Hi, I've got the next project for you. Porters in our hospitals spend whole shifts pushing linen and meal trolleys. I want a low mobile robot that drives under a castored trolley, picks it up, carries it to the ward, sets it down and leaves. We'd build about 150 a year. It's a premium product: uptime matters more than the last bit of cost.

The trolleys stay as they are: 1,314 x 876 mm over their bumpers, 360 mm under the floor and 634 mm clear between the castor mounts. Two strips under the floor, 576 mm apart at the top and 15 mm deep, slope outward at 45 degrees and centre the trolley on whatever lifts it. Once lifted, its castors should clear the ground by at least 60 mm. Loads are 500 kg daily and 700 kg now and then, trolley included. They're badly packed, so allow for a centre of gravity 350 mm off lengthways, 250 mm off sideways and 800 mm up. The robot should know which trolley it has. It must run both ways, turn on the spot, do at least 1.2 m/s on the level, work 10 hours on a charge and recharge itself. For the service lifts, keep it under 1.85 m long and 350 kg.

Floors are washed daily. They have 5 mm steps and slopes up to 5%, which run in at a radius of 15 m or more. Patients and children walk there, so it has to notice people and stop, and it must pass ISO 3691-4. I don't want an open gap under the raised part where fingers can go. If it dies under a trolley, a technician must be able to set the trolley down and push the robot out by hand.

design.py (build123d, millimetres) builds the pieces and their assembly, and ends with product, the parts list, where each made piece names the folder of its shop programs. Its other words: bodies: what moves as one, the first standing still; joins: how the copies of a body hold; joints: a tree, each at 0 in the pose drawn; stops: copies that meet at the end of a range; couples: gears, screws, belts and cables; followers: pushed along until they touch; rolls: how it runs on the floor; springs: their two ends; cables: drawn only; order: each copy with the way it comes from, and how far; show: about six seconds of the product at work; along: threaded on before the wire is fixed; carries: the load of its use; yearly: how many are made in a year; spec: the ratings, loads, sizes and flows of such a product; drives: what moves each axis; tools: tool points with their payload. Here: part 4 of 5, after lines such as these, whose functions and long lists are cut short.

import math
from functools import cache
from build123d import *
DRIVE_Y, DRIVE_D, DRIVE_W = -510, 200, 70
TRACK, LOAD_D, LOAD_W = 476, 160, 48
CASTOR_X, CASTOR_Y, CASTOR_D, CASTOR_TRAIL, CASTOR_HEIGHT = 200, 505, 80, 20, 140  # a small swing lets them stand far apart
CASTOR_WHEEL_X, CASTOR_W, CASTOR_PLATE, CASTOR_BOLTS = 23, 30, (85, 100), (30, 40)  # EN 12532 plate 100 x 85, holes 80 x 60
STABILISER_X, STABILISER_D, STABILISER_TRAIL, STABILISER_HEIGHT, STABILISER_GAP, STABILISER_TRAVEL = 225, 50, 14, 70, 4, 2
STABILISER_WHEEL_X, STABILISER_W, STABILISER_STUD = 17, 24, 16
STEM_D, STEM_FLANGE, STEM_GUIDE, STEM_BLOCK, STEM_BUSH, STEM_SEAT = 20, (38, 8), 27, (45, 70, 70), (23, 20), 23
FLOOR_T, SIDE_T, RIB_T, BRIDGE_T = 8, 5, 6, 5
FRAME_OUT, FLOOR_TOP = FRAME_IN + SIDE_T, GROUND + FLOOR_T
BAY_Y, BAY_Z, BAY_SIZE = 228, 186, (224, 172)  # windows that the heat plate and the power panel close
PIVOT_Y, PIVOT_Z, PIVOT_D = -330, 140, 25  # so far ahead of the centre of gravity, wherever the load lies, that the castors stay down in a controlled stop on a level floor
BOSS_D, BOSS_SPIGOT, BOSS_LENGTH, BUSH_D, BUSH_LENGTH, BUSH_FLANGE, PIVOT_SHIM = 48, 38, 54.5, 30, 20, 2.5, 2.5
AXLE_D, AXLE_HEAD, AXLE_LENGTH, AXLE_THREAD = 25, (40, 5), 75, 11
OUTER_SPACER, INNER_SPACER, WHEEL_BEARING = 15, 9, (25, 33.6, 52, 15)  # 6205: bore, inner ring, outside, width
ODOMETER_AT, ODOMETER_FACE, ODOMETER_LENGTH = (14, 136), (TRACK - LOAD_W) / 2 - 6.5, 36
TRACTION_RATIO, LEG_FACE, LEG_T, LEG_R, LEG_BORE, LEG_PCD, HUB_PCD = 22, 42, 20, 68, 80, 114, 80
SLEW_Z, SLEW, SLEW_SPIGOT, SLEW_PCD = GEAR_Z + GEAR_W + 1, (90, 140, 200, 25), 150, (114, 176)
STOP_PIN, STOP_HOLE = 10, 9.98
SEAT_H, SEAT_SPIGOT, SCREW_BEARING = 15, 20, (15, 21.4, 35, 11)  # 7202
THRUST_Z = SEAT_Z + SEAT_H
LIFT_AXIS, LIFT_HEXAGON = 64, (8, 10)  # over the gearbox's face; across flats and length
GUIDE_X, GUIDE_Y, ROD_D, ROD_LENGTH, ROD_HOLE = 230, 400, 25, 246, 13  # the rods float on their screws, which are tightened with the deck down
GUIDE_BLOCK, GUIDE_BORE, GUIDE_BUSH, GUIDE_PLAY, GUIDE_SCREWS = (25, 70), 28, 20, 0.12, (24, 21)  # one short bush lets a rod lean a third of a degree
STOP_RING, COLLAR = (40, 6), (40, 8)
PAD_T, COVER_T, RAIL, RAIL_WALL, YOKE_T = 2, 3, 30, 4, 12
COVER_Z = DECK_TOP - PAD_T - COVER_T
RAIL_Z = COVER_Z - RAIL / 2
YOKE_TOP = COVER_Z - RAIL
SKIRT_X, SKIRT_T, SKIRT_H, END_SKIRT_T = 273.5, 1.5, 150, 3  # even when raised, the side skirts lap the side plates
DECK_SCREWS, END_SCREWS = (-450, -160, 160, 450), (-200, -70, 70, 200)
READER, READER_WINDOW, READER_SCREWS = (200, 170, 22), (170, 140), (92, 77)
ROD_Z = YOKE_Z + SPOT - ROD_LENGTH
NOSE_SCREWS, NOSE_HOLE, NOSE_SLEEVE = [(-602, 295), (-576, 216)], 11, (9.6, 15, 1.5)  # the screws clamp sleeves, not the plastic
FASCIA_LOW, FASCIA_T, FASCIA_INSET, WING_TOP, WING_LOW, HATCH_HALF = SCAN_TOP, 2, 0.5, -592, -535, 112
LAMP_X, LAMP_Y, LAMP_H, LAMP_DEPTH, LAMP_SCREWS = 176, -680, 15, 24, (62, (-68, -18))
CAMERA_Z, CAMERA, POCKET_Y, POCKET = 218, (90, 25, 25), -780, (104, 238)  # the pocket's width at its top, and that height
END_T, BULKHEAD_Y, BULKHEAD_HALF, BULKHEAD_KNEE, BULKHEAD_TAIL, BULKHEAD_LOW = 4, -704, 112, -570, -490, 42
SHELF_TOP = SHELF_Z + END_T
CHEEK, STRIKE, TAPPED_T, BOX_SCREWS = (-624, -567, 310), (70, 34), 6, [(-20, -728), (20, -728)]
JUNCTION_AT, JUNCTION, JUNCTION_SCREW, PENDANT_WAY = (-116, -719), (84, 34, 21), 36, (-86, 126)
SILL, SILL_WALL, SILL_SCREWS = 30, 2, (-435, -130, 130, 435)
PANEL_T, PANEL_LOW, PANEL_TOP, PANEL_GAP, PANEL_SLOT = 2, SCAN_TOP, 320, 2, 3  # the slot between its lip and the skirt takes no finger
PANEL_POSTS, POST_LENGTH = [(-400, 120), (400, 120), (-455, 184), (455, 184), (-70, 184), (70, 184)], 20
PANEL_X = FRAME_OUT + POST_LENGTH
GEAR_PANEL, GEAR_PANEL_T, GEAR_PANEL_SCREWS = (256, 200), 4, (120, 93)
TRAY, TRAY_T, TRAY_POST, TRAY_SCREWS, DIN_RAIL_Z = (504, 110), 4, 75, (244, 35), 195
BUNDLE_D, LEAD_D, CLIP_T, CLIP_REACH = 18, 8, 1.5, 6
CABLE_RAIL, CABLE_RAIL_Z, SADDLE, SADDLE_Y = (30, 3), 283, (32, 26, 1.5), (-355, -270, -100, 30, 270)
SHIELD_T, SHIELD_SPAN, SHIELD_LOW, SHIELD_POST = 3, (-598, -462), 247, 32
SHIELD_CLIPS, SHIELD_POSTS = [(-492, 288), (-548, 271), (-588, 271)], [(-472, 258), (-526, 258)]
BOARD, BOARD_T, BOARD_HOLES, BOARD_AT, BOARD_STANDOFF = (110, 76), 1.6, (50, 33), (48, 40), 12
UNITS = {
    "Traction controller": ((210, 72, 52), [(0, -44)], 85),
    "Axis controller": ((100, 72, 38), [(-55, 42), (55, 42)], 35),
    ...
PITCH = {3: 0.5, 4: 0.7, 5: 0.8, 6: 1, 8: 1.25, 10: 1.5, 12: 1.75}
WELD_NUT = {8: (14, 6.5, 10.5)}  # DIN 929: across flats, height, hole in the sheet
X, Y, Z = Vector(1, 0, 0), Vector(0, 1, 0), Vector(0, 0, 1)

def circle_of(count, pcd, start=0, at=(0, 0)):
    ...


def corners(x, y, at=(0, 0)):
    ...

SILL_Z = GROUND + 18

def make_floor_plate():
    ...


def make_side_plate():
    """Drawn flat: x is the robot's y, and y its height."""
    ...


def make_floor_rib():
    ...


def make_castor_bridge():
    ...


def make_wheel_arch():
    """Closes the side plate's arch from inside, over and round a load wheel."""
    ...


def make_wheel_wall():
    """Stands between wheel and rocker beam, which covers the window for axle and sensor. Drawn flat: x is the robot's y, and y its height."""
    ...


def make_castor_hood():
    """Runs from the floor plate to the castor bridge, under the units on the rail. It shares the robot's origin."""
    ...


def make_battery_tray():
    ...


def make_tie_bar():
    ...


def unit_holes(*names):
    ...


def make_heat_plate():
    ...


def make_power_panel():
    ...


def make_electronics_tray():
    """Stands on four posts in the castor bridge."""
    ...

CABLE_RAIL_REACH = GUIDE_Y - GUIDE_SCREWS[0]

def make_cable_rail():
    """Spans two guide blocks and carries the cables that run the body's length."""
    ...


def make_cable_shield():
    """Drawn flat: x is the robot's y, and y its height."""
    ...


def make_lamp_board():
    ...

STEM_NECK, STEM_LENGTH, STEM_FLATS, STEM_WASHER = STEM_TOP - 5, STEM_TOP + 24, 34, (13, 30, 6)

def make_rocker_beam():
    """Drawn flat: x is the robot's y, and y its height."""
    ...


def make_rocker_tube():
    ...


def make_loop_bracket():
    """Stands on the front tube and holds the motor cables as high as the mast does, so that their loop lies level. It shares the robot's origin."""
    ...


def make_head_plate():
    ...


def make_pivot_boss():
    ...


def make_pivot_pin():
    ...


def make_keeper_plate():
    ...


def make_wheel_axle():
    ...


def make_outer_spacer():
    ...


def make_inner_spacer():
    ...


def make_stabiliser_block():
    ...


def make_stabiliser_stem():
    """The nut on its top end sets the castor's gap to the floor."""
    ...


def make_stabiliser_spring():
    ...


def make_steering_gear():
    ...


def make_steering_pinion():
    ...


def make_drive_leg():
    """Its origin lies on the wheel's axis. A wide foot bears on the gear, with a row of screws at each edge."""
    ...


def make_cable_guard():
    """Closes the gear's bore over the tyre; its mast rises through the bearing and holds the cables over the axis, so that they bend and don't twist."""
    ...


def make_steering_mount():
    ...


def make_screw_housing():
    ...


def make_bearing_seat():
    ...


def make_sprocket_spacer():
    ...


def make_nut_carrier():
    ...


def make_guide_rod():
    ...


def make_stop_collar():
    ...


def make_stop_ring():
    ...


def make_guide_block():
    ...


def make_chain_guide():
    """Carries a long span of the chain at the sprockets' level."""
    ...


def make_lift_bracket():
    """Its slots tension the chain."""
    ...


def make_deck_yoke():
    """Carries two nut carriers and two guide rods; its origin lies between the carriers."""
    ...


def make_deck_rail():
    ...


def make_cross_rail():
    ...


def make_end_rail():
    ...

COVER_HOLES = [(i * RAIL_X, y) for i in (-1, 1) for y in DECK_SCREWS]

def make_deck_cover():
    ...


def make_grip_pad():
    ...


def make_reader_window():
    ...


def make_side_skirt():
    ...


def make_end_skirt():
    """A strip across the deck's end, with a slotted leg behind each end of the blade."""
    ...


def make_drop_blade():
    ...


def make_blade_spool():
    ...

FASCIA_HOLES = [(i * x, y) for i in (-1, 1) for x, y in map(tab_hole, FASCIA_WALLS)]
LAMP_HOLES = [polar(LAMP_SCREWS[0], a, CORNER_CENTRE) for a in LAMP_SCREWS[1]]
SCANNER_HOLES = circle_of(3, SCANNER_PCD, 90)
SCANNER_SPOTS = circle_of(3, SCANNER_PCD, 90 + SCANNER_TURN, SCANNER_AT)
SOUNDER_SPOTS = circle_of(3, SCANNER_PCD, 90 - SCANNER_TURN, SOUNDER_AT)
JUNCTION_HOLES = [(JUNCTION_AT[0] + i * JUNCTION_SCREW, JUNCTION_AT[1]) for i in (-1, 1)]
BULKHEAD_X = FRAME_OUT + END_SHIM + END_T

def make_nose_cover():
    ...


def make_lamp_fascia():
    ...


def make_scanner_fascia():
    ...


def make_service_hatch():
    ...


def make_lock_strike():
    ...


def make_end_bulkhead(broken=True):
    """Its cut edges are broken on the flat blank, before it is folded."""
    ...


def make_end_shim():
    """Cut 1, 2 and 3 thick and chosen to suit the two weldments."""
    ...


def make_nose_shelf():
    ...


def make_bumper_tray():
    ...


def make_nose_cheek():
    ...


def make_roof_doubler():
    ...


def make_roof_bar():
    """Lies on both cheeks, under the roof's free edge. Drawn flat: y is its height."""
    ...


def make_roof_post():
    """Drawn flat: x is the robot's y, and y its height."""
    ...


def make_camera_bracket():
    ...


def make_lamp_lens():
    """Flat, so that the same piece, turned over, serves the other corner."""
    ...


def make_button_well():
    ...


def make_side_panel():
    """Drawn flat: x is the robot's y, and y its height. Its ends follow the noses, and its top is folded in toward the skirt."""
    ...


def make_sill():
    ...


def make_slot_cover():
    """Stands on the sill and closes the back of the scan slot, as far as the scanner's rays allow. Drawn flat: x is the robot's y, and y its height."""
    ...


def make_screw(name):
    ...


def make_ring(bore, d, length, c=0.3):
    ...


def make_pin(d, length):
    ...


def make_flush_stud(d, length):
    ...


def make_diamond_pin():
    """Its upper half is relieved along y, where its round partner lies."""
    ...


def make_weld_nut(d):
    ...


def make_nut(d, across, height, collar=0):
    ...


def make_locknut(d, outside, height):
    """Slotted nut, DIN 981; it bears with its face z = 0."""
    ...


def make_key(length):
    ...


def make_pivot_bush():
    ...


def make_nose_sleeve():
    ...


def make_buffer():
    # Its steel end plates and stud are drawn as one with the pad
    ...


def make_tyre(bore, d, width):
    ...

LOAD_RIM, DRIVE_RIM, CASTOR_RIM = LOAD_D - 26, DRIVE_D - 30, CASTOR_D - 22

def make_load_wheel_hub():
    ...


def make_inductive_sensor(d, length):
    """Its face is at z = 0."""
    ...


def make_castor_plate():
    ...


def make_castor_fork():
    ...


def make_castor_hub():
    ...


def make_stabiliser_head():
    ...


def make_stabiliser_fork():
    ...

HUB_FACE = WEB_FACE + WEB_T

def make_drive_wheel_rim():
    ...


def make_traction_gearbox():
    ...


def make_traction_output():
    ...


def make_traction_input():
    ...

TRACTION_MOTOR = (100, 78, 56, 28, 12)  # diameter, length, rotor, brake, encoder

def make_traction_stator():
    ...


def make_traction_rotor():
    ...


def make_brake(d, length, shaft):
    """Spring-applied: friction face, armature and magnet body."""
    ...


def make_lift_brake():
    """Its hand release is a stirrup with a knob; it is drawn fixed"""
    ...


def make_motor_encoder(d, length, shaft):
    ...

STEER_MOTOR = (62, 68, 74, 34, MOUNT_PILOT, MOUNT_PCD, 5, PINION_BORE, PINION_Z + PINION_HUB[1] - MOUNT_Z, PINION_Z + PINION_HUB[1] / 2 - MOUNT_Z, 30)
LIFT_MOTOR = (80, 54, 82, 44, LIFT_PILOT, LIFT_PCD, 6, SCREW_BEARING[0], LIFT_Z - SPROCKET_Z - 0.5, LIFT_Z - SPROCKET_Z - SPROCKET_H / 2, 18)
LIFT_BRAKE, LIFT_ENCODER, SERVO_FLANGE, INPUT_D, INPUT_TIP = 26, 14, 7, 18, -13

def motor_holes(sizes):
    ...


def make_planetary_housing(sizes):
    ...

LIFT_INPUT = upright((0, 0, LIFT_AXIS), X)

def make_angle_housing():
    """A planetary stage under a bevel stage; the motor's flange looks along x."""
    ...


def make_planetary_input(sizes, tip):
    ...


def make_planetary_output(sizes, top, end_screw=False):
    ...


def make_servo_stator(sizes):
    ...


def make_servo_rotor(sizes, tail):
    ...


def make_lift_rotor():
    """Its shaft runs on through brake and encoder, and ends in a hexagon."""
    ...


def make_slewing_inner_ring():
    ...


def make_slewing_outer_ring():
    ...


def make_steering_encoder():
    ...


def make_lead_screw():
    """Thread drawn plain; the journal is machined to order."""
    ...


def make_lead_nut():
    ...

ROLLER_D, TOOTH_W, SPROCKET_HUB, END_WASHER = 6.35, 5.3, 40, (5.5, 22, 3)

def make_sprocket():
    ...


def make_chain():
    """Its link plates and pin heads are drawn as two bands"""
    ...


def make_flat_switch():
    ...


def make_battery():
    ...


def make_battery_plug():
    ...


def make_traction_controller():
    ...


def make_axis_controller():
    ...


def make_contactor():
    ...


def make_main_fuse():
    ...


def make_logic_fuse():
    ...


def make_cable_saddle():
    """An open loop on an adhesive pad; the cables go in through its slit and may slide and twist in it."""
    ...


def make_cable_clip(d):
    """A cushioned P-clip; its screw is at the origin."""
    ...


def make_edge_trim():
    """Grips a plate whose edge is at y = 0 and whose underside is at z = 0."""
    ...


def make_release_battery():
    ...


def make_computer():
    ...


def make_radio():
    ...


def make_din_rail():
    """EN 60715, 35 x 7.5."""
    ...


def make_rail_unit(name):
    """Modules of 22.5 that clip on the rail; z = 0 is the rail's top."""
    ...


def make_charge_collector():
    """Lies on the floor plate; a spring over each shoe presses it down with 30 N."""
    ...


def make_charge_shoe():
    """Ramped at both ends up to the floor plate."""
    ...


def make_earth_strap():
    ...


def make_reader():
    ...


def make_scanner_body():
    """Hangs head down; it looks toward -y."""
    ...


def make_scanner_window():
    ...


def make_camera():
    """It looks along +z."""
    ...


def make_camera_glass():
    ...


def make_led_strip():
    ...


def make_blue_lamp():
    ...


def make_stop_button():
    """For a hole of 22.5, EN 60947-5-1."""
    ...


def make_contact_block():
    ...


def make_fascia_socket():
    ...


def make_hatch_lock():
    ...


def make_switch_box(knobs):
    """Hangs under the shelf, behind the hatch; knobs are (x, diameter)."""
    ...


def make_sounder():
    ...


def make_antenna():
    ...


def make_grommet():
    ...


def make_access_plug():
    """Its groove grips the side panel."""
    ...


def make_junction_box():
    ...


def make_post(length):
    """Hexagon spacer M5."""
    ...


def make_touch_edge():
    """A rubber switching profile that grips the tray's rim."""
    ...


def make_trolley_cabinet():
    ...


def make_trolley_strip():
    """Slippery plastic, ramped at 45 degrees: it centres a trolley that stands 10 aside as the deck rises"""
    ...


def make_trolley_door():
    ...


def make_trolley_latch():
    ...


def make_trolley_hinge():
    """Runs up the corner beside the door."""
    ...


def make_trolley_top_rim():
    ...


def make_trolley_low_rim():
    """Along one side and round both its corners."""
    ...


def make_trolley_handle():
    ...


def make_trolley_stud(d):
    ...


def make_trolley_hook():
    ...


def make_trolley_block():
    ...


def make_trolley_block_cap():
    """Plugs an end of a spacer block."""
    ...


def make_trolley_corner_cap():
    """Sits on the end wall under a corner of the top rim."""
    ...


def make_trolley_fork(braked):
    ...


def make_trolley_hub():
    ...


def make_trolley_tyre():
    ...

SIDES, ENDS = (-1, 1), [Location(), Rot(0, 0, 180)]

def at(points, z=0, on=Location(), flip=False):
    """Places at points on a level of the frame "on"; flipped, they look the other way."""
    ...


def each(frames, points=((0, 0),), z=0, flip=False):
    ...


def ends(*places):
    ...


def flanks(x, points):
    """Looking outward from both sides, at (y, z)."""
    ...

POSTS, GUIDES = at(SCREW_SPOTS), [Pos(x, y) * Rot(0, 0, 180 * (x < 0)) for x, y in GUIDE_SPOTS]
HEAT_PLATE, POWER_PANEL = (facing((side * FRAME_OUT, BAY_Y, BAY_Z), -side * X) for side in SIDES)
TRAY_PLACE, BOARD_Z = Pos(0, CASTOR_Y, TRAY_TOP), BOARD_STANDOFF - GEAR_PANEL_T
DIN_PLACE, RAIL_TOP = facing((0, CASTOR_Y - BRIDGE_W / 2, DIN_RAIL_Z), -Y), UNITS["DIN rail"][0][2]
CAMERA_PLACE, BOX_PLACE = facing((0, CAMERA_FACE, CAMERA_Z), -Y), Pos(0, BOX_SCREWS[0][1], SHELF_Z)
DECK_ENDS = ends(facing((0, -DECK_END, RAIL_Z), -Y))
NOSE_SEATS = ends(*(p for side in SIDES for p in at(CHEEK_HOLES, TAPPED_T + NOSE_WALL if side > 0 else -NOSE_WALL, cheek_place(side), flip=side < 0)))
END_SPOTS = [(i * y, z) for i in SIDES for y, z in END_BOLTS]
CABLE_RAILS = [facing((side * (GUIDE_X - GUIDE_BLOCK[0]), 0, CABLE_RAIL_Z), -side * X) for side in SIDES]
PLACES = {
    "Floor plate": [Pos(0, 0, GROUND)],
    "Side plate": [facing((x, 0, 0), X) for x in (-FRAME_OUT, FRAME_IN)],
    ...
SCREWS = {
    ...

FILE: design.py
    "Cable rail screw": ("ISO7380 M5x12", each(CABLE_RAILS, [(i * CABLE_RAIL_REACH, 0) for i in SIDES], CABLE_RAIL[1])),
    "Shield screw": ("ISO7380 M5x12", flanks(FRAME_OUT, SHIELD_POSTS)),
    "Collar screw": ("ISO10642 M10x25", each(GUIDES, z=ROD_Z - COLLAR[1], flip=True)),
    "Guide rod screw": ("ISO4762 M10x30", each(GUIDES, z=YOKE_TOP + 2)),
    "Deck cover screw": ("ISO10642 M4x8", at(COVER_HOLES, COVER_Z + COVER_T)),
    "Reader screw": ("ISO10642 M4x8", at(corners(*READER_SCREWS), COVER_Z + COVER_T)),
    "Skirt screw": ("ISO7380 M4x8", flanks(SKIRT_X + SKIRT_T, [(y, RAIL_Z) for y in DECK_SCREWS])),
    "End skirt screw": ("ISO10642 M4x8", each(DECK_ENDS, [(x, 0) for x in END_SCREWS], END_SKIRT_T)),
    "Tray screw": ("ISO7380 M5x12", at(corners(*TRAY_SCREWS), on=TRAY_PLACE)),
    "Gear panel screw": ("ISO7380 M5x10", flanks(FRAME_OUT + GEAR_PANEL_T, corners(*GEAR_PANEL_SCREWS, (BAY_Y, BAY_Z)))),
    "Controller screw": ("ISO7380 M4x10", at(unit_holes("Traction controller", "Axis controller"), -GEAR_PANEL_T, HEAT_PLATE, flip=True)),
    "Switchgear screw": ("ISO7380 M4x10", at(unit_holes("Contactor", "Main fuse", "Logic fuse"), -GEAR_PANEL_T, POWER_PANEL, flip=True)),
    "Board screw": ("ISO7380 M3x10", at(corners(*BOARD_HOLES, BOARD_AT), BOARD_Z + BOARD_T, POWER_PANEL)),
    "Computer screw": ("ISO7380 M4x10", at(unit_holes("Computer", "Radio", "Release battery"), -TRAY_T, TRAY_PLACE, flip=True)),
    "DIN rail screw": ("ISO7380 M4x6", at(unit_holes("DIN rail"), 1, DIN_PLACE)),
    "End frame screw": ("ISO7380 M8x20", flanks(BULKHEAD_X, END_SPOTS)),
    "Scanner screw": ("ISO7380 M5x10", ends(*at(SCANNER_SPOTS, SHELF_TOP))),
    "Sounder screw": ("ISO7380 M5x10", at(SOUNDER_SPOTS, SHELF_TOP)),
    "Camera screw": ("ISO7380 M3x6", each(ends(CAMERA_PLACE), [(-22.5, 0), (22.5, 0)], -CAMERA[2] - 2, flip=True)),
    "Switch box screw": ("ISO7380 M5x12", ends(*at(BOX_SCREWS, SHELF_TOP + 2))),
    "Junction box screw": ("ISO7380 M4x25", ends(*at(JUNCTION_HOLES, SHELF_TOP + JUNCTION[2]))),
    "Lens screw": ("ISO7380 M3x18", ends(*at([(i * x, y) for i in SIDES for x, y in LAMP_HOLES], SHELF_TOP + LAMP_H))),
    "Fascia screw": ("ISO7380 M4x6", ends(*at(FASCIA_HOLES, SHELF_TOP + FASCIA_T))),
    "Nose screw": ("ISO7380 M6x12", each(NOSE_SEATS, z=NOSE_SLEEVE[2])),
    "Sill screw": ("ISO7380 M5x8", flanks(FRAME_OUT + SILL_WALL, [(y, SILL_Z) for y in SILL_SCREWS])),
    "Side panel screw": ("ISO7380 M5x12", flanks(PANEL_X + PANEL_T, PANEL_POSTS)),
}


def placed(name, piece):
    return [place * piece for place in PLACES[name]]


def screws(name):
    standard, places = SCREWS[name]
    return [place * make_screw(standard) for place in places]


if __name__ == "__main__":
    assembly = Compound(children=[
        *placed("Floor plate", make_floor_plate()),  # Floor plate
        *placed("Side plate", make_side_plate()),  # Side plate
        *placed("Floor rib", make_floor_rib()),  # Floor rib
        *placed("Castor bridge", make_castor_bridge()),  # Castor bridge
        *placed("Battery tray", make_battery_tray()),  # Battery tray
        *placed("Wheel arch", make_wheel_arch()),  # Wheel arch
        *placed("Wheel wall", make_wheel_wall()),  # Wheel wall
        *placed("Castor hood", make_castor_hood()),  # Castor hood
        *placed("Castor weld nut", make_weld_nut(8)),  # Castor weld nut
        *placed("End frame weld nut", make_weld_nut(8)),  # End frame weld nut
        *placed("Castor plate", make_castor_plate()),  # Castor plate
        *placed("Castor fork", make_castor_fork()),  # Castor fork
        *placed("Castor hub", make_castor_hub()),  # Castor hub
        *placed("Castor tyre", make_tyre(CASTOR_RIM, CASTOR_D, CASTOR_W)),  # Castor tyre
        *placed("Rocker buffer", make_buffer()),  # Rocker buffer
        *placed("Charge collector", make_charge_collector()),  # Charge collector
        *placed("Charge shoe", make_charge_shoe()),  # Charge shoe
        *placed("Lead clip", make_cable_clip(LEAD_D)),  # Lead clip
        *placed("Bundle clip", make_cable_clip(BUNDLE_D)),  # Bundle clip
        *placed("Antistatic strap", make_earth_strap()),  # Antistatic strap
        *placed("Lift end switch", make_flat_switch()),  # Lift end switch
        *placed("Rocker beam", make_rocker_beam()),  # Rocker beam
        *placed("Rocker tube", make_rocker_tube()),  # Rocker tube
        *placed("Head plate", make_head_plate()),  # Head plate
        *placed("Loop bracket", make_loop_bracket()),  # Loop bracket
        *placed("Edge trim", make_edge_trim()),  # Edge trim
        *placed("Pivot boss", make_pivot_boss()),  # Pivot boss
        *placed("Inner pivot bush", make_ring(PIVOT_D + 0.03, BUSH_D + 0.03, BUSH_LENGTH)),  # Inner pivot bush
        *placed("Flanged pivot bush", make_pivot_bush()),  # Flanged pivot bush
        *placed("Pivot shim", make_ring(PIVOT_D + 0.1, 35, PIVOT_SHIM, 0.1)),  # Pivot shim
        *placed("Pivot pin", make_pivot_pin()),  # Pivot pin
        *placed("Keeper plate", make_keeper_plate()),  # Keeper plate
        *placed("Wheel axle", make_wheel_axle()),  # Wheel axle
        *placed("Outer spacer", make_outer_spacer()),  # Outer spacer
        *placed("Inner spacer", make_inner_spacer()),  # Inner spacer
        *placed("Wheel bearing inner ring", make_ring(*WHEEL_BEARING[:2], WHEEL_BEARING[3])),  # Wheel bearing inner ring
        *placed("Wheel bearing outer ring", make_ring(WHEEL_BEARING[1] + 0.1, *WHEEL_BEARING[2:])),  # Wheel bearing outer ring
        *placed("Axle locknut", make_locknut(AXLE_D, 38, 7)),  # Axle locknut
        *placed("Load wheel hub", make_load_wheel_hub()),  # Load wheel hub
        *placed("Load wheel tyre", make_tyre(LOAD_RIM, LOAD_D, LOAD_W)),  # Load wheel tyre
        *placed("Odometer ring", make_ring(100, 130, 5)),  # Odometer ring
        *placed("Odometer sensor", make_inductive_sensor(12, ODOMETER_LENGTH)),  # Odometer sensor
        *placed("Odometer nut", make_nut(12, 17, 4)),  # Odometer nut
        *placed("Stabiliser block", make_stabiliser_block()),  # Stabiliser block
        *placed("Stabiliser bush", make_ring(STEM_D + 0.03, STEM_BUSH[0] + 0.04, STEM_BUSH[1], 0.2)),  # Stabiliser bush
        *placed("Stabiliser stem", make_stabiliser_stem()),  # Stabiliser stem
        *placed("Stabiliser spring", make_stabiliser_spring()),  # Stabiliser spring
        *placed("Stabiliser washer", make_ring(*STEM_WASHER)),  # Stabiliser washer
        *placed("Stabiliser nut", make_nut(12, 18, 10.8, 3.6)),  # Stabiliser nut
        *placed("Stabiliser head", make_stabiliser_head()),  # Stabiliser head
        *placed("Stabiliser fork", make_stabiliser_fork()),  # Stabiliser fork
        *placed("Stabiliser hub", make_ring(12.1, STABILISER_D - 12, STABILISER_W)),  # Stabiliser hub
        *placed("Stabiliser tyre", make_tyre(STABILISER_D - 12, STABILISER_D, STABILISER_W)),  # Stabiliser tyre
        *placed("Drive leg", make_drive_leg()),  # Drive leg
        *placed("Traction gearbox housing", make_traction_gearbox()),  # Traction gearbox housing
        *placed("Traction gearbox output", make_traction_output()),  # Traction gearbox output
        *placed("Traction gearbox input", make_traction_input()),  # Traction gearbox input
        *placed("Traction motor stator", make_traction_stator()),  # Traction motor stator
        *placed("Traction motor rotor", make_traction_rotor()),  # Traction motor rotor
        *placed("Traction brake", make_brake(80, TRACTION_MOTOR[3], 14)),  # Traction brake
        *placed("Traction encoder", make_motor_encoder(44, TRACTION_MOTOR[4], 14)),  # Traction encoder
        *placed("Drive wheel rim", make_drive_wheel_rim()),  # Drive wheel rim
        *placed("Drive wheel tyre", make_tyre(DRIVE_RIM, DRIVE_D, DRIVE_W)),  # Drive wheel tyre
        *placed("Steering gear", make_steering_gear()),  # Steering gear
        *placed("Cable guard", make_cable_guard()),  # Cable guard
        *placed("Leg dowel", make_pin(6, 20)),  # Leg dowel
        *placed("Diamond pin", make_diamond_pin()),  # Diamond pin
        *placed("Steering stop pin", make_pin(STOP_PIN, 30)),  # Steering stop pin
        *placed("Steering stop post", make_pin(STOP_PIN, 30)),  # Steering stop post
        *placed("Steering limit switch", make_inductive_sensor(8, 32)),  # Steering limit switch
        *placed("Limit switch nut", make_nut(8, 11, 3)),  # Limit switch nut
        *placed("Slewing bearing inner ring", make_slewing_inner_ring()),  # Slewing bearing inner ring
        *placed("Slewing bearing outer ring", make_slewing_outer_ring()),  # Slewing bearing outer ring
        *placed("Steering mount", make_steering_mount()),  # Steering mount
        *placed("Mount dowel", make_pin(6, 20)),  # Mount dowel
        *placed("Steering gearbox housing", make_planetary_housing(STEER_MOTOR)),  # Steering gearbox housing
        *placed("Steering gearbox input", make_planetary_input(STEER_MOTOR, STEER_MOTOR[1] - 23.7)),  # Steering gearbox input
        *placed("Steering gearbox output", make_planetary_output(STEER_MOTOR, STEER_MOTOR[1] - 24.2)),  # Steering gearbox output
        *placed("Steering motor stator", make_servo_stator(STEER_MOTOR)),  # Steering motor stator
        *placed("Steering motor rotor", make_servo_rotor(STEER_MOTOR, -2)),  # Steering motor rotor
        *placed("Pinion key", make_key(STEER_MOTOR[-1])),  # Pinion key
        *placed("Steering pinion", make_steering_pinion()),  # Steering pinion
        *placed("Encoder magnet", make_pin(10, 4)),  # Encoder magnet
        *placed("Steering encoder", make_steering_encoder()),  # Steering encoder
        *placed("Lead screw", make_lead_screw()),  # Lead screw
        *placed("Lead nut", make_lead_nut()),  # Lead nut
        *placed("Nut carrier", make_nut_carrier()),  # Nut carrier
        *placed("Sprocket key", make_key(LIFT_MOTOR[-1])),  # Sprocket key
        *placed("Sprocket", make_sprocket()),  # Sprocket
        *placed("Sprocket spacer", make_sprocket_spacer()),  # Sprocket spacer
        *placed("Sprocket washer", make_ring(*END_WASHER)),  # Sprocket washer
        *placed("Screw housing", make_screw_housing()),  # Screw housing
        *placed("Screw bearing inner ring", make_ring(*SCREW_BEARING[:2], SCREW_BEARING[3])),  # Screw bearing inner ring
        *placed("Screw bearing outer ring", make_ring(SCREW_BEARING[1] + 0.1, *SCREW_BEARING[2:])),  # Screw bearing outer ring
        *placed("Screw locknut", make_locknut(SCREW_BEARING[0], 25, 7)),  # Screw locknut
        *placed("Bearing seat", make_bearing_seat()),  # Bearing seat
        *placed("Lift bracket", make_lift_bracket()),  # Lift bracket
        *placed("Lift bracket washer", make_ring(8.4, 21, 4)),  # Lift bracket washer
        *placed("Lift gearbox housing", make_angle_housing()),  # Lift gearbox housing
        *placed("Lift gearbox input", make_planetary_input(LIFT_MOTOR, INPUT_TIP)),  # Lift gearbox input
        *placed("Lift gearbox output", make_planetary_output(LIFT_MOTOR, LIFT_AXIS - INPUT_D / 2 - 0.3, end_screw=True)),  # Lift gearbox output
        *placed("Lift motor stator", make_servo_stator(LIFT_MOTOR)),  # Lift motor stator
        *placed("Lift motor rotor", make_lift_rotor()),  # Lift motor rotor
        *placed("Lift brake", make_lift_brake()),  # Lift brake
        *placed("Lift encoder", make_ring(10.2, 42, LIFT_ENCODER, 1)),  # Lift encoder

        *placed("Lift chain", make_chain()),  # Lift chain
        *placed("Chain guide", make_chain_guide()),  # Chain guide
        *placed("Guide block", make_guide_block()),  # Guide block
        *placed("Guide bush", make_ring(ROD_D + GUIDE_PLAY, GUIDE_BORE + 0.04, GUIDE_BUSH)),  # Guide bush
        *placed("Guide rod", make_guide_rod()),  # Guide rod
        *placed("Guide rod washer", make_ring(10.5, 20, 2, 0.05)),  # Guide rod washer
        *placed("Stop collar", make_stop_collar()),  # Stop collar
        *placed("Stop ring", make_stop_ring()),  # Stop ring
        *placed("Cable rail", make_cable_rail()),  # Cable rail
        *placed("Cable saddle", make_cable_saddle()),  # Cable saddle
        *placed("Cable shield", make_cable_shield()),  # Cable shield
        *placed("Shield post", make_post(SHIELD_POST)),  # Shield post
        *placed("Deck yoke", make_deck_yoke()),  # Deck yoke
        *placed("Deck rail", make_deck_rail()),  # Deck rail
        *placed("Cross rail", make_cross_rail()),  # Cross rail
        *placed("End rail", make_end_rail()),  # End rail
        *placed("Deck cover", make_deck_cover()),  # Deck cover
        *placed("Grip pad", make_grip_pad()),  # Grip pad
        *placed("RFID reader", make_reader()),  # RFID reader
        *placed("Reader window", make_reader_window()),  # Reader window
        *placed("Side skirt", make_side_skirt()),  # Side skirt
        *placed("End skirt", make_end_skirt()),  # End skirt
        *placed("Drop blade", make_drop_blade()),  # Drop blade
        *placed("Blade stud", make_flush_stud(4, 16)),  # Blade stud
        *placed("Blade washer", make_ring(8.4, 16, 1.6, 0.05)),  # Blade washer
        *placed("Blade spool", make_blade_spool()),  # Blade spool
        *placed("Spool nut", make_nut(4, 7, 3.2, 1.8)),  # Spool nut
        *placed("Battery", make_battery()),  # Battery
        *placed("Battery plug", make_battery_plug()),  # Battery plug
        *placed("Tie rod", make_pin(8, 280)),  # Tie rod
        *placed("Tie bar", make_tie_bar()),  # Tie bar
        *placed("Tie rod nut", make_nut(8, 13, 6.8, 2.4)),  # Tie rod nut
        *placed("Heat plate", make_heat_plate()),  # Heat plate
        *placed("Traction controller", make_traction_controller()),  # Traction controller
        *placed("Axis controller", make_axis_controller()),  # Axis controller
        *placed("Power panel", make_power_panel()),  # Power panel
        *placed("Contactor", make_contactor()),  # Contactor
        *placed("Main fuse", make_main_fuse()),  # Main fuse
        *placed("Logic fuse", make_logic_fuse()),  # Logic fuse
        *placed("Board standoff", make_ring(3, 4.2, BOARD_STANDOFF, 0.05)),  # Board standoff
        *placed("Lamp board", make_lamp_board()),  # Lamp board
        *placed("Tray post", make_post(TRAY_POST)),  # Tray post
        *placed("Electronics tray", make_electronics_tray()),  # Electronics tray
        *placed("Computer", make_computer()),  # Computer
        *placed("Radio", make_radio()),  # Radio
        *placed("Release battery", make_release_battery()),  # Release battery
        *placed("DIN rail", make_din_rail()),  # DIN rail
        *placed("Safety controller", make_rail_unit("Safety controller")),  # Safety controller
        *placed("Precharge module", make_rail_unit("Precharge module")),  # Precharge module
        *placed("Logic converter", make_rail_unit("Logic converter")),  # Logic converter
        *placed("End bulkhead", make_end_bulkhead()),  # End bulkhead
        *placed("End frame shim", make_end_shim()),  # End frame shim
        *placed("Bumper tray", make_bumper_tray()),  # Bumper tray
        *placed("Nose shelf", make_nose_shelf()),  # Nose shelf
        *placed("Nose cheek", make_nose_cheek()),  # Nose cheek
        *placed("Lock strike", make_lock_strike()),  # Lock strike
        *placed("Roof bar", make_roof_bar()),  # Roof bar
        *placed("Roof post", make_roof_post()),  # Roof post
        *placed("Grommet", make_grommet()),  # Grommet
        *placed("Touch edge", make_touch_edge()),  # Touch edge
        *placed("Safety scanner", make_scanner_body()),  # Safety scanner
        *placed("Scanner window", make_scanner_window()),  # Scanner window
        *placed("Sounder", make_sounder()),  # Sounder
        *placed("Manual control box", make_switch_box(((-42, 24), (0, 24), (42, 24)))),  # Manual control box
        *placed("Battery isolator", make_switch_box(((0, 48),))),  # Battery isolator
        *placed("Camera bracket", make_camera_bracket()),  # Camera bracket
        *placed("Depth camera", make_camera()),  # Depth camera
        *placed("Camera window", make_camera_glass()),  # Camera window
        *placed("Junction box", make_junction_box()),  # Junction box
        *placed("Antenna", make_antenna()),  # Antenna
        *placed("Blue lamp", make_blue_lamp()),  # Blue lamp
        *placed("Lamp lens", make_lamp_lens()),  # Lamp lens
        *placed("LED strip", make_led_strip()),  # LED strip
        *placed("Lamp fascia", make_lamp_fascia()),  # Lamp fascia
        *placed("Scanner fascia", make_scanner_fascia()),  # Scanner fascia
        *placed("Pendant socket", make_fascia_socket()),  # Pendant socket
        *placed("Charge socket", make_fascia_socket()),  # Charge socket
        *placed("Socket nut", make_nut(22, 27, 4)),  # Socket nut
        *placed("Service hatch", make_service_hatch()),  # Service hatch
        *placed("Hatch lock", make_hatch_lock()),  # Hatch lock
        *placed("Nose cover", make_nose_cover()),  # Nose cover
        *placed("Roof doubler", make_roof_doubler()),  # Roof doubler
        *placed("Nose sleeve", make_nose_sleeve()),  # Nose sleeve
        *placed("Button well", make_button_well()),  # Button well
        *placed("Emergency stop button", make_stop_button()),  # Emergency stop button
        *placed("Stop contact block", make_contact_block()),  # Stop contact block
        *placed("Sill", make_sill()),  # Sill
        *placed("Slot cover", make_slot_cover()),  # Slot cover
        *placed("Panel post", make_post(POST_LENGTH)),  # Panel post
        *placed("Side panel", make_side_panel()),  # Side panel
        *placed("Access plug", make_access_plug()),  # Access plug
        *placed("Trolley cabinet", make_trolley_cabinet()),  # Trolley cabinet
        *placed("Trolley centring strip", make_trolley_strip()),  # Trolley centring strip
        *placed("Trolley door", make_trolley_door()),  # Trolley door
        *placed("Trolley latch", make_trolley_latch()),  # Trolley latch
        *placed("Trolley hinge", make_trolley_hinge()),  # Trolley hinge
        *placed("Trolley top rim", make_trolley_top_rim()),  # Trolley top rim
        *placed("Trolley low rim", make_trolley_low_rim()),  # Trolley low rim
        *placed("Trolley handle", make_trolley_handle()),  # Trolley handle
        *placed("Trolley stud", make_trolley_stud(26)),  # Trolley stud
        *placed("Trolley rivet", make_trolley_stud(14)),  # Trolley rivet
        *placed("Trolley hook", make_trolley_hook()),  # Trolley hook
        *placed("Trolley spacer block", make_trolley_block()),  # Trolley spacer block
        *placed("Trolley block cap", make_trolley_block_cap()),  # Trolley block cap
        *placed("Trolley corner cap", make_trolley_corner_cap()),  # Trolley corner cap
        *placed("Trolley braked fork", make_trolley_fork(True)),  # Trolley braked fork
        *placed("Trolley fork", make_trolley_fork(False)),  # Trolley fork
        *placed("Trolley wheel hub", make_trolley_hub()),  # Trolley wheel hub
        *placed("Trolley tyre", make_trolley_tyre()),  # Trolley tyre
        *screws("Castor screw"),  # Castor screw
        *screws("Collector screw"),  # Collector screw
        *screws("Clip screw"),  # Clip screw
        *screws("Strap screw"),  # Strap screw
        *screws("Lift switch screw"),  # Lift switch screw
        *screws("Keeper screw"),  # Keeper screw
        *screws("Stabiliser screw"),  # Stabiliser screw
        *screws("Wheel screw"),  # Wheel screw
        *screws("Traction motor screw"),  # Traction motor screw
        *screws("Leg screw"),  # Leg screw
        *screws("Foot screw"),  # Foot screw
        *screws("Guard screw"),  # Guard screw
        *screws("Inner ring screw"),  # Inner ring screw
        *screws("Outer ring screw"),  # Outer ring screw
        *screws("Steering motor screw"),  # Steering motor screw
        *screws("Steering flange screw"),  # Steering flange screw
        *screws("Steering mount screw"),  # Steering mount screw
        *screws("Pinion set screw"),  # Pinion set screw
        *screws("Encoder screw"),  # Encoder screw
        *screws("Housing screw"),  # Housing screw
        *screws("Lead nut screw"),  # Lead nut screw
        *screws("Carrier screw"),  # Carrier screw
        *screws("Lift motor screw"),  # Lift motor screw
        *screws("Lift flange screw"),  # Lift flange screw
        *screws("Sprocket screw"),  # Sprocket screw
        *screws("Chain guide screw"),  # Chain guide screw
        *screws("Lift bracket screw"),  # Lift bracket screw
        *screws("Guide block screw"),  # Guide block screw
        *screws("Cable rail screw"),  # Cable rail screw
        *screws("Shield screw"),  # Shield screw
        *screws("Collar screw"),  # Collar screw
        *screws("Guide rod screw"),  # Guide rod screw
        *screws("Deck cover screw"),  # Deck cover screw
        *screws("Reader screw"),  # Reader screw
        *screws("Skirt screw"),  # Skirt screw
        *screws("End skirt screw"),  # End skirt screw
        *screws("Tray screw"),  # Tray screw
        *screws("Gear panel screw"),  # Gear panel screw
        *screws("Controller screw"),  # Controller screw
        *screws("Switchgear screw"),  # Switchgear screw
        *screws("Board screw"),  # Board screw
        *screws("Computer screw"),  # Computer screw
        *screws("DIN rail screw"),  # DIN rail screw
        *screws("End frame screw"),  # End frame screw
        *screws("Scanner screw"),  # Scanner screw
        *screws("Sounder screw"),  # Sounder screw
        *screws("Camera screw"),  # Camera screw
        *screws("Switch box screw"),  # Switch box screw
        *screws("Junction box screw"),  # Junction box screw
        *screws("Lens screw"),  # Lens screw
        *screws("Fascia screw"),  # Fascia screw
        *screws("Nose screw"),  # Nose screw
        *screws("Sill screw"),  # Sill screw
        *screws("Side panel screw"),  # Side panel screw
    ])


# ---------------------------------------------------------------- the product

STAINLESS, FREE_STAINLESS, STEEL, ALLOY = "stainless steel 304", "stainless steel 303", "mild steel S235", "aluminium 6061-T6"
BLACK_COAT, SHELL, POLISHED, TREAD = "#161618 paint", "#121214 plastic", "polished stainless steel", "#b5452a rubber"
CAST_GREY, MOTOR_BLUE = "#6d7278 paint", "#23436e paint"
CASTOR_UNIT = "twin-wheel AGV swivel castor 80 x 30, hard polyurethane 60 Shore D, 750 kg"
STABILISER_UNIT = "twin-wheel swivel castor 50 x 24, cast nylon on steel, M12 stud, 600 kg"
LOAD_WHEEL = "load wheel 160 x 48, polyurethane on iron, 600 kg"
DRIVE_WHEEL = "drive wheel 200 x 70, polyurethane on iron, 800 kg"
TRACTION_GEARBOX = "helical hub gearbox 22:1 with taper roller output bearings and lip seal"
TRACTION_DRIVE = "brushless traction motor 24 V 700 W 3000 rpm with 8 N m brake and 1024-line encoder"
STEERING_GEARBOX, STEERING_DRIVE = "planetary gearbox 50:1, size 62", "brushless motor 24 V 200 W 3000 rpm with Hall encoder"
LIFT_GEARBOX, LIFT_DRIVE = "right-angle planetary gearbox 20:1, size 80", "brushless motor 24 V 350 W 3000 rpm with 2 N m brake, hand release, hollow encoder and second shaft end"
SLEWING_BEARING = "sealed four-point slewing bearing 90 x 200 x 25"
THRUST_BEARING = "angular-contact ball bearing 7202, 15 x 35 x 11"
HARD_PIN = "hardened dowel ISO 8734 10 x 30"
LEAD_SCREW = "trapezoidal lead screw Tr 22 x 5, self-locking, with bronze flange nut"
COLLECTOR = "two-pole sprung charging collector 24 V 60 A, stroke 8"
LASER_SCANNER = "safety laser scanner 270 degrees with Ethernet, 24 V 4 W"
DEPTH_CAMERA = "depth camera, USB, 5 V 2 W"


def thread(male, d, start, end, pitch=None):
    return {"male": male, "d": d, "pitch": pitch or PITCH[d], "from": list(start), "to": list(end)}


def stud(d, z0, z1, pitch=None):
    return thread(True, d, (0, 0, z0), (0, 0, z1), pitch)


def tapped_at(d, points, z0, z1, pitch=None):
    return [thread(False, d, (x, y, z0), (x, y, z1), pitch) for x, y in points]


def made(material, finish="stainless steel", threads=None, **more):
    return {"material": material, "finish": finish, **({"threads": threads} if threads else {}), **more}


def bought(name, finish, grams=None, threads=None, **more):
    return {"bought": name, "finish": finish, **({"grams": grams} if grams else {}), **({"threads": threads} if threads else {}), **more}


def unit(key, name, finish, grams):
    return bought(name, finish, grams, tapped_at(4, [(i * UNITS[key][2], 0) for i in SIDES], 0, 9))


def weld_nut(d):
    return bought(f"weld nut DIN 929 M{d}", "stainless steel", threads=tapped_at(d, [(0, 0)], -0.9, WELD_NUT[d][1]), material=STAINLESS)


def planetary_threads(sizes, motor=Plane.XY):
    _, length, _, _, _, pcd, d, *_ = sizes
    flange = [thread(False, 5, *(motor.from_local_coords((x, y, z)) for z in (length, length - 12))) for x, y in motor_holes(sizes)]
    return tapped_at(d, circle_of(4, pcd, 45), 0, 14) + flange


def post(length, grams):
    return bought(f"hexagon spacer M5 x {length:g}, male and female", "stainless steel", grams, [stud(5, 0, -SIDE_T), *tapped_at(5, [(0, 0)], length, length - 12)])


def prop(finish, grams):
    return bought("linen trolley on four castors", finish, grams, prop=True)


BOX_THREADS = tapped_at(5, [(x, 0) for x, _ in BOX_SCREWS], 0, -10)
PIECES = {
    "Floor plate": made(STAINLESS),
    "Side plate": made(STAINLESS),
    "Floor rib": made(STAINLESS),
    "Castor bridge": made(STAINLESS),
    "Battery tray": made(STAINLESS),
    "Wheel arch": made(STAINLESS),
    "Wheel wall": made(STAINLESS),
    "Castor hood": made(STAINLESS),
    "Castor weld nut": weld_nut(8),
    "End frame weld nut": weld_nut(8),
    "Castor plate": bought(CASTOR_UNIT, "zinc steel", 600),
    "Castor fork": bought(CASTOR_UNIT, "zinc steel", 1400),
    "Castor hub": bought(CASTOR_UNIT, "cast iron", 500),
    "Castor tyre": bought(CASTOR_UNIT, TREAD, 85, material="TPU"),
    "Rocker buffer": bought("polyurethane buffer 40 x 15, 90 Shore A, steel end plates, M8 stud", "black rubber", 45, [stud(8, 0, -FLOOR_T)], material="TPU"),
    "Charge collector": bought(COLLECTOR, "black plastic", 280, material="PA6-GF30 V0"),
    "Charge shoe": bought(COLLECTOR, "copper", 420, material="copper"),
    "Lead clip": bought("cushioned P-clip 8, DIN 3016", "zinc steel", 5),
    "Bundle clip": bought("cushioned P-clip 18, DIN 3016", "zinc steel", 9),
    "Antistatic strap": bought("antistatic strap with M6 eye", "black rubber", 15, tapped_at(6, [(0, 0)], 0, -8)),
    "Lift end switch": bought("flat inductive limit switch 24 V PNP", "orange plastic", 12),
    "Rocker beam": made(STAINLESS),
    "Rocker tube": made(STAINLESS),
    "Head plate": made(STAINLESS),
    "Loop bracket": made(STAINLESS),
    "Edge trim": bought("push-on edge trim with steel core, for plate of 10", "black rubber", 40, material="rubber EPDM"),
    "Pivot boss": made(STAINLESS),
    "Inner pivot bush": bought("sintered bronze bush 25 x 30 x 20", "bronze", material="sintered bronze"),
    "Flanged pivot bush": bought("flanged sintered bronze bush 25 x 30 x 22.5", "bronze", material="sintered bronze"),
    "Pivot shim": bought("pack of shim rings DIN 988 25 x 35, 0.5 to 4.5 thick to suit the two weldments", "steel"),
    "Pivot pin": made("alloy steel 42CrMo4", "blackened steel"),
    "Keeper plate": made(STAINLESS),
    "Wheel axle": made("alloy steel 42CrMo4", "blackened steel", [stud(AXLE_D, AXLE_LENGTH - AXLE_THREAD, AXLE_LENGTH, 1.5)]),
    "Outer spacer": made(FREE_STAINLESS),
    "Inner spacer": made(FREE_STAINLESS),
    "Wheel bearing inner ring": {"bought": "BEARING 6205"},
    "Wheel bearing outer ring": {"bought": "BEARING 6205"},
    "Axle locknut": bought("self-locking slotted nut M25x1.5", "steel", 25, tapped_at(AXLE_D, [(0, 0)], 0, 7, 1.5)),
    "Load wheel hub": bought(LOAD_WHEEL, "cast iron", 2700, material="cast iron"),
    "Load wheel tyre": bought(LOAD_WHEEL, TREAD, 340, material="TPU"),
    "Odometer ring": bought("magnetic encoder ring 100 x 130, self-adhesive", "dark grey plastic", 95),
    "Odometer sensor": bought("two-channel magnetic wheel encoder head M12x1, 24 V", "nickel", 25, [stud(12, 0, 31, 1)]),
    "Odometer nut": bought("thin nut M12x1", "nickel", 4, tapped_at(12, [(0, 0)], 0, 4, 1)),
    "Stabiliser block": made(ALLOY, "aluminium"),
    "Stabiliser bush": bought("wrapped bronze bush 20 x 23 x 20", "bronze", material="phosphor bronze"),
    "Stabiliser stem": made("alloy steel 42CrMo4", "blackened steel", [stud(12, STEM_NECK + 3, STEM_LENGTH), *tapped_at(12, [(0, 0)], 0, STABILISER_STUD + 4)]),
    "Stabiliser spring": made("spring steel", "blackened steel"),
    "Stabiliser washer": bought("thick washer DIN 7349 for M12", "zinc steel"),
    "Stabiliser nut": {"bought": "ISO7040 M12"},
    "Stabiliser head": bought(STABILISER_UNIT, "zinc steel", 160, [stud(12, 0, STABILISER_STUD)]),
    "Stabiliser fork": bought(STABILISER_UNIT, "zinc steel", 260),
    "Stabiliser hub": bought(STABILISER_UNIT, "steel", 180),
    "Stabiliser tyre": bought(STABILISER_UNIT, "white plastic", 24, material="PA6"),
    "Drive leg": made("aluminium 7075-T6", "aluminium"),
    "Traction gearbox housing": bought(TRACTION_GEARBOX, CAST_GREY, 3900, tapped_at(6, circle_of(6, LEG_PCD), LEG_FACE, LEG_FACE - 16)),
    "Traction gearbox output": bought(TRACTION_GEARBOX, "steel", 1300, tapped_at(8, circle_of(6, HUB_PCD), HUB_FACE, -8)),
    "Traction gearbox input": bought(TRACTION_GEARBOX, "steel", 90),
    "Traction motor stator": bought(TRACTION_DRIVE, MOTOR_BLUE, 3200),
    "Traction motor rotor": bought(TRACTION_DRIVE, "steel", 1150),
    "Traction brake": bought(TRACTION_DRIVE, "zinc steel", 950),
    "Traction encoder": bought(TRACTION_DRIVE, "black plastic", 40),
    "Drive wheel rim": bought(DRIVE_WHEEL, "cast iron", 4000, material="cast iron"),
    "Drive wheel tyre": bought(DRIVE_WHEEL, TREAD, 730, material="TPU"),
    "Steering gear": made("steel C45", "blackened steel"),
    "Cable guard": made(STAINLESS),
    "Leg dowel": {"bought": "ISO2338 6x20"},
    "Diamond pin": bought("diamond locating dowel 6 x 20, hardened, shank p6", "steel"),
    "Steering stop pin": bought(HARD_PIN, "steel", material="bearing steel 100Cr6"),
    "Steering stop post": bought(HARD_PIN, "steel", material="bearing steel 100Cr6"),
    "Steering limit switch": bought("inductive limit switch M8x1, 24 V PNP", "nickel", 12, [stud(8, 0, 27, 1)]),
    "Limit switch nut": bought("thin nut M8x1", "nickel", 1.3, tapped_at(8, [(0, 0)], 0, 3, 1)),
    "Slewing bearing inner ring": bought(SLEWING_BEARING, "steel", 1400),
    "Slewing bearing outer ring": bought(SLEWING_BEARING, "steel", 3100, tapped_at(10, circle_of(6, SLEW_PCD[1]), SLEW[3], 1)),
    "Steering mount": made(ALLOY, "aluminium"),
    "Mount dowel": {"bought": "ISO2338 6x20"},
    "Steering gearbox housing": bought(STEERING_GEARBOX, "steel", 950, planetary_threads(STEER_MOTOR)),
    "Steering gearbox input": bought(STEERING_GEARBOX, "steel", 30),
    "Steering gearbox output": bought(STEERING_GEARBOX, "steel", 260),
    "Steering motor stator": bought(STEERING_DRIVE, MOTOR_BLUE, 950),
    "Steering motor rotor": bought(STEERING_DRIVE, "steel", 380),
    "Pinion key": bought("parallel key DIN 6885 A 5x5x30", "steel"),
    "Steering pinion": made("alloy steel 42CrMo4", "blackened steel"),
    "Encoder magnet": bought("diametral encoder magnet 10 x 4", "nickel", 2),
    "Steering encoder": bought("magnetic multiturn absolute encoder, CANopen, 24 V", "aluminium", 90),
    "Lead screw": bought(LEAD_SCREW, "steel", 520, [stud(SCREW_BEARING[0], THRUST_Z - 10, THRUST_Z + 1, 1)]),
    "Lead nut": bought(LEAD_SCREW, "bronze", 420, material="phosphor bronze"),
    "Nut carrier": made(ALLOY, "aluminium"),
    "Sprocket key": bought("parallel key DIN 6885 A 5x5x18", "steel"),
    "Sprocket": bought("sprocket 06B-1, 19 teeth, bore 15 with keyway", "blackened steel", 240),
    "Sprocket spacer": made(FREE_STAINLESS),
    "Sprocket washer": bought("shaft end washer 5.5 x 22 x 3", "blackened steel"),
    "Screw housing": made("steel C45", "blackened steel"),
    "Screw bearing inner ring": bought(THRUST_BEARING, "steel", 14),
    "Screw bearing outer ring": bought(THRUST_BEARING, "steel", 31),
    "Screw locknut": bought("self-locking slotted nut M15x1", "steel", 12, tapped_at(SCREW_BEARING[0], [(0, 0)], 0, 7, 1)),
    "Bearing seat": made("steel C45", "blackened steel"),
    "Lift bracket": made(STAINLESS),
    "Lift bracket washer": bought("thick washer DIN 7349 for M8", "zinc steel"),
    "Lift gearbox housing": bought(LIFT_GEARBOX, "steel", 3300, planetary_threads(LIFT_MOTOR, LIFT_INPUT)),
    "Lift gearbox input": bought(LIFT_GEARBOX, "steel", 110),
    "Lift gearbox output": bought(LIFT_GEARBOX, "steel", 290, tapped_at(5, [(0, 0)], -LIFT_MOTOR[8], 14 - LIFT_MOTOR[8])),
    "Lift motor stator": bought(LIFT_DRIVE, MOTOR_BLUE, 1800),
    "Lift motor rotor": bought(LIFT_DRIVE, "steel", 720),
    "Lift brake": bought(LIFT_DRIVE, "zinc steel", 650),
    "Lift encoder": bought(LIFT_DRIVE, "black plastic", 40),
    "Lift chain": bought("roller chain 06B-1, 9.525 mm pitch", "steel", 980),
    "Chain guide": made("acetal (POM)", "black plastic"),
    "Guide block": made(ALLOY, "aluminium"),
    "Guide bush": bought("wrapped bronze bush 25 x 28 x 20", "bronze", material="phosphor bronze"),
    "Guide rod": made("hardened shaft steel", "chrome"),
    "Guide rod washer": {"bought": "ISO7089 M10"},
    "Stop collar": made("steel C45", "blackened steel"),
    "Stop ring": made("rubber NBR", "black rubber"),
    "Cable rail": made(STAINLESS),
    "Cable saddle": bought("self-adhesive cable saddle 32 x 26", "white plastic", 2, material="PA6"),
    "Cable shield": made(STAINLESS),
    "Shield post": post(SHIELD_POST, 19),
    "Deck yoke": made(STAINLESS),
    "Deck rail": made(STAINLESS),
    "Cross rail": made(STAINLESS),
    "End rail": made(STAINLESS),
    "Deck cover": made(STAINLESS),
    "Grip pad": made("rubber NBR", "dark grey rubber"),
    "RFID reader": bought("RFID reader 24 V 3 W", "black plastic", 550, tapped_at(4, corners(*READER_SCREWS), 0, -9)),
    "Reader window": made("ABS", "black plastic"),
    "Side skirt": made(STEEL, BLACK_COAT),
    "End skirt": made(STEEL, BLACK_COAT),
    "Drop blade": made(STEEL, BLACK_COAT),
    "Blade stud": {"bought": "STUD M4x16"},
    "Blade washer": {"bought": "NYLON M8"},
    "Blade spool": made("acetal (POM)", "black plastic"),
    "Spool nut": {"bought": "ISO10511 M4"},
    "Battery": bought("LiFePO4 battery 24 V 120 Ah in a steel case, with BMS, protection and thermistor", "#2f4f8f paint", 38000),
    "Battery plug": bought("keyed two-pole battery plug 175 A", "red plastic", 160),
    "Tie rod": bought("stud M8x280", "zinc steel", 100, [stud(8, 0, FLOOR_T), stud(8, 255, 280)]),
    "Tie bar": made(STAINLESS),
    "Tie rod nut": {"bought": "ISO7040 M8"},
    "Heat plate": made("aluminium 5052-H32", "aluminium"),
    "Traction controller": unit("Traction controller", "motor controller 24 V, 50 A, 120 A peak, CANopen, logic supply input, safe torque off, brake output with release input", "dark grey paint", 1200),
    "Axis controller": unit("Axis controller", "servo controller 24 V, 20 A, 50 A peak, CANopen, logic supply input, safe torque off, brake output, inlet fuse 30 A", "dark grey paint", 400),
    "Power panel": made("aluminium 5052-H32", "aluminium"),
    "Contactor": unit("Contactor", "DC contactor 150 A, coil 24 V with suppressor, mirror contact", "black plastic", 400),
    "Main fuse": unit("Main fuse", "fuse 100 A 32 V in its holder", "red plastic", 110),
    "Logic fuse": unit("Logic fuse", "blade fuse 10 A 32 V in its holder", "black plastic", 25),
    "Board standoff": {"bought": "STANDOFF M3x12"},
    "Lamp board": made("FR4", "green plastic"),
    "Tray post": post(TRAY_POST, 32),
    "Electronics tray": made(STAINLESS),
    "Computer": unit("Computer", "fanless industrial computer 24 V 35 W with CAN, USB and four Ethernet ports", "dark grey paint", 1300),
    "Radio": unit("Radio", "WLAN client 2.4 and 5 GHz, 24 V 6 W", "grey paint", 300),
    "Release battery": unit("Release battery", "sealed lead backup battery module 24 V 1.3 Ah with charger and 3 A fuse", "dark grey plastic", 1400),
    "DIN rail": bought("mounting rail EN 60715 35 x 7.5", "zinc steel", 70),
    "Safety controller": bought("modular safety controller 24 V 8 W, rail clip", "yellow plastic", 800),
    "Precharge module": bought("precharge relay 24 V with 4.7 ohm pulse resistor and fuse, rail clip", "light grey plastic", 160),
    "Logic converter": bought("isolated DC/DC converter 24 V to 24 V 150 W with fused outputs, rail clip", "light grey plastic", 450),
    "End bulkhead": made(STEEL, BLACK_COAT),
    "End frame shim": made(STAINLESS),
    "Bumper tray": made(STEEL, BLACK_COAT),
    "Nose shelf": made(STEEL, BLACK_COAT),
    "Nose cheek": made(STEEL, BLACK_COAT),
    "Lock strike": made(STEEL, BLACK_COAT),
    "Roof bar": made(STEEL, BLACK_COAT),
    "Roof post": made(STEEL, BLACK_COAT),
    "Grommet": bought("cable grommet for a 20 hole", "black rubber", 2, material="rubber EPDM"),
    "Touch edge": bought("safety touch edge, two-channel, gripping profile 23 x 30", "#18181a rubber", 750, material="rubber EPDM"),
    "Safety scanner": bought(LASER_SCANNER, "#e8cf4a paint", 700, tapped_at(5, SCANNER_HOLES, 0, -10)),
    "Scanner window": bought(LASER_SCANNER, "black plastic", 100),
    "Sounder": bought("voice sounder 24 V 5 W", "black plastic", 150, tapped_at(5, SCANNER_HOLES, 0, -10)),
    "Manual control box": bought("control box with key switch, reset and brake release, 24 V", "light grey plastic", 300, BOX_THREADS),
    "Battery isolator": bought("enclosed battery isolator switch 150 A", "red plastic", 420, BOX_THREADS),
    "Camera bracket": made(STAINLESS),
    "Depth camera": bought(DEPTH_CAMERA, "aluminium", 70, tapped_at(3, [(-22.5, 0), (22.5, 0)], -CAMERA[2], 6 - CAMERA[2])),
    "Camera window": bought(DEPTH_CAMERA, "black plastic", 2),
    "Junction box": bought("M12 distribution box, 8 keyed ports and trunk plug, 24 V 8 A", "dark grey plastic", 150),
    "Antenna": bought("WLAN antenna with M8 stud", "black plastic", 30, [stud(8, 0, -END_T)]),
    "Blue lamp": bought("blue LED lamp 24 V 1 W, M12x1", "#2a3cff plastic", 12, [stud(12, 0, -16, 1)]),
    "Lamp lens": made("acrylic", "white plastic"),
    "LED strip": bought("self-adhesive white LED strip 24 V 1.5 W", "white plastic", 4),
    "Lamp fascia": made(STAINLESS, POLISHED),
    "Scanner fascia": made(STAINLESS, POLISHED),
    "Pendant socket": bought("pendant socket M22x1 with cap", "black plastic", 40, [stud(22, 0, -18, 1)]),
    "Charge socket": bought("charging socket M22x1 with cap, two shrouded poles, 24 V 20 A, with a 25 A fuse", "black plastic", 50, [stud(22, 0, -18, 1)]),
    "Socket nut": bought("panel nut M22x1", "nickel", 6, tapped_at(22, [(0, 0)], 0, 4, 1)),
    "Service hatch": made(STAINLESS, POLISHED),
    "Hatch lock": bought("lock screw M6 for a triangular key", "chrome", 13, [stud(6, 0, -10)]),
    "Nose cover": made("ABS", SHELL),
    "Roof doubler": made("ABS", "black plastic"),
    "Nose sleeve": bought("flanged spacer sleeve 6.2 x 9.6 x 3", "blackened steel"),
    "Button well": made("PA12", "#f0c832 paint"),
    "Emergency stop button": bought("emergency stop button, mushroom 60, latching, twist or pull to release, for a 22 mm hole", "#d42a20 plastic", 60, [stud(22, 0, -14, 1)]),
    "Stop contact block": bought("stop contact block with two break contacts, 24 V, on its ring nut", "dark grey plastic", 40, tapped_at(22, [(0, 0)], 0, -14, 1)),
    "Sill": made(STEEL, BLACK_COAT),
    "Slot cover": made(STEEL, BLACK_COAT),
    "Panel post": post(POST_LENGTH, 11),
    "Side panel": made(STEEL, "#121214 paint"),
    "Access plug": bought("blanking plug for a 25 hole in sheet of 2", "black rubber", 4, material="rubber EPDM"),
    "Trolley cabinet": prop("#cfd0cb paint", 42000),
    "Trolley centring strip": {**prop("white plastic", 220), "material": "HDPE"},
    "Trolley door": prop("#c3c5c3 paint", 5500),
    "Trolley latch": prop("#7d828c plastic", 150),
    "Trolley hinge": prop("#d9dde2 paint", 600),
    "Trolley top rim": prop("#9c9e9f plastic", 1600),
    "Trolley low rim": prop("#bfc0be plastic", 700),
    "Trolley handle": prop("stainless steel", 380),
    "Trolley stud": prop("stainless steel", 10),
    "Trolley rivet": prop("stainless steel", 4),
    "Trolley hook": prop("#8e9194 plastic", 10),
    "Trolley spacer block": prop("stainless steel", 1300),
    "Trolley block cap": prop("#a3adbd plastic", 40),
    "Trolley corner cap": prop("#e2dcc6 plastic", 10),
    "Trolley braked fork": prop("zinc steel", 1400),
    "Trolley fork": prop("zinc steel", 1200),
    "Trolley wheel hub": prop("#aab2c0 plastic", 450),
    "Trolley tyre": prop("#b4b7ba rubber", 600),
}
for name, piece in PIECES.items():
    if "bought" not in piece:
        piece.setdefault("folder", name.lower().replace(" ", "_"))
for name, (standard, _) in SCREWS.items():
    PIECES[name] = {"bought": f"{standard} with nylon patch", **({"finish": "blackened steel"} if name in ("Skirt screw", "End skirt screw", "Side panel screw", "Sill screw", "Nose screw") else {})}


def places_of(name):
    return PLACES[name] if name in PLACES else SCREWS[name][1]


def every(*names):
    return [f"{name}-{k + 1}" for name in names for k in range(len(places_of(name)))]


def share(k, of, *names):
    """The k-th of so many equal shares of each piece's copies."""
    return [copy for name in names for n in [len(places_of(name)) // of] for copy in every(name)[k * n:k * n + n]]


def put(copies, way=None, travel=60, **more):
    return {"put": copies, **({"from": [round(v, 6) for v in way], "travel": travel} if way is not None else {}), **more}


def fit(copies, travel=50, way=Z):
    """Steps that bring each copy in from its own +z, or from another of its own directions."""
    steps = {}
    for copy in every(copies) if isinstance(copies, str) else copies:
        name, _, k = copy.rpartition("-")
        place = places_of(name)[int(k) - 1]
        steps.setdefault(tuple(round(v, 6) + 0 for v in (place * Pos(way)).position - place.position), []).append(copy)
    return [put(group, direction, travel) for direction, group in steps.items()]


def group(name, *steps):
    return {"group": name, "steps": [s for step in steps for s in (step if isinstance(step, list) else [step])]}


def joined(how, copies, to):
    return [[copy, other, how] for copy in copies for other in to]


def paired(how, copies, others):
    return [[copy, other, how] for copy, other in zip(copies, others)]


TROLLEY = every(*(name for name in PLACES if name.startswith("Trolley")))
SADDLES, CLIPS, CLIP_SCREWS = every("Cable saddle"), every("Bundle clip"), every("Clip screw")
TRACTION_MOTOR_PARTS = every("Traction motor stator", "Traction motor rotor", "Traction brake", "Traction encoder")


def wheel_bearings(k):
    return [f"Wheel bearing {ring} ring-{k}" for ring in ("inner", "outer")]


def screw_unit(k):
    n = k + 1
    return group(f"lift screw {n}", put(share(k, 4, "Lead screw", "Lead nut")), put([f"Nut carrier-{n}"], Z, 120), fit(share(k, 4, "Lead nut screw")),
                 fit([f"Sprocket key-{n}"], 20, X), put([f"Sprocket-{n}"], -Z, 80), put([f"Sprocket spacer-{n}"], -Z), put([f"Screw housing-{n}"], -Z),
                 *(put([f"Screw bearing {ring} ring-{j}" for ring in ("inner", "outer")], -Z) for j in (n, n + 4)), fit([f"Screw locknut-{n}"], 30), put([f"Bearing seat-{n}"], -Z, 30))


def guide_unit(k):
    n = k + 1
    return group(f"guide {n}", put([f"Guide block-{n}"]), fit([f"Guide bush-{n}"], 50, -Z), put([f"Stop ring-{n + 4}"], Z, 20), put([f"Guide rod-{n}"], Z, 180),
                 put([f"Stop ring-{n}"], -Z, 20), put([f"Stop collar-{n}"], -Z, 20), fit([f"Collar screw-{n}"]))


def stabiliser_unit(k):
    own = lambda *names: share(k, 2, *names)
    return group(f"stabiliser {k + 1}", put(own("Stabiliser block")), fit(every("Stabiliser bush")[k::2], 30, -Z), put(own("Stabiliser spring"), -Z, 20), put(own("Stabiliser stem"), -Z, 150),
                 fit(own("Stabiliser washer"), 30), fit(own("Stabiliser nut"), 30))


def shield_unit(k):
    own = slice(4 + 3 * k, 7 + 3 * k)
    return group(f"shield {k + 1}", put(share(k, 2, "Cable shield")), fit(share(k, 2, "Shield post"), 20), fit(CLIPS[own], 20), fit(CLIP_SCREWS[own], 20))


def end_unit(k):
    own, out = lambda *names: share(k, 2, *names), Y * (2 * k - 1)
    return group(f"end {k + 1}", put(own("End bulkhead")), put(own("Bumper tray"), out, 240),
                 group(f"shelf {k + 1}", put(own("Nose shelf")), put(own("Lock strike"), -Z), put(own("Nose cheek", "Roof post"), Z), put(own("Roof bar"), Z)), put([f"@shelf {k + 1}"], Z),
                 fit(own("Grommet"), 20), put(own("Touch edge"), out, 380), fit(own("Blue lamp"), 30), put(own("Safety scanner", "Scanner window"), out, 160), fit(own("Scanner screw")),
                 [put(["Sounder-1"], out, 140), *fit("Sounder screw")] if k == 0 else [], put([("Manual control box-1", "Battery isolator-1")[k]], path=[[0, 0, -40], list(out * 150)]),
                 group(f"camera {k + 1}", put(own("Camera bracket")), put(own("Depth camera", "Camera window"), out), fit(own("Camera screw"), 20)), put([f"@camera {k + 1}"], Z),
                 fit(own("Switch box screw")), put(own("Junction box"), Z), fit(own("Junction box screw")), fit(own("Antenna"), 20))
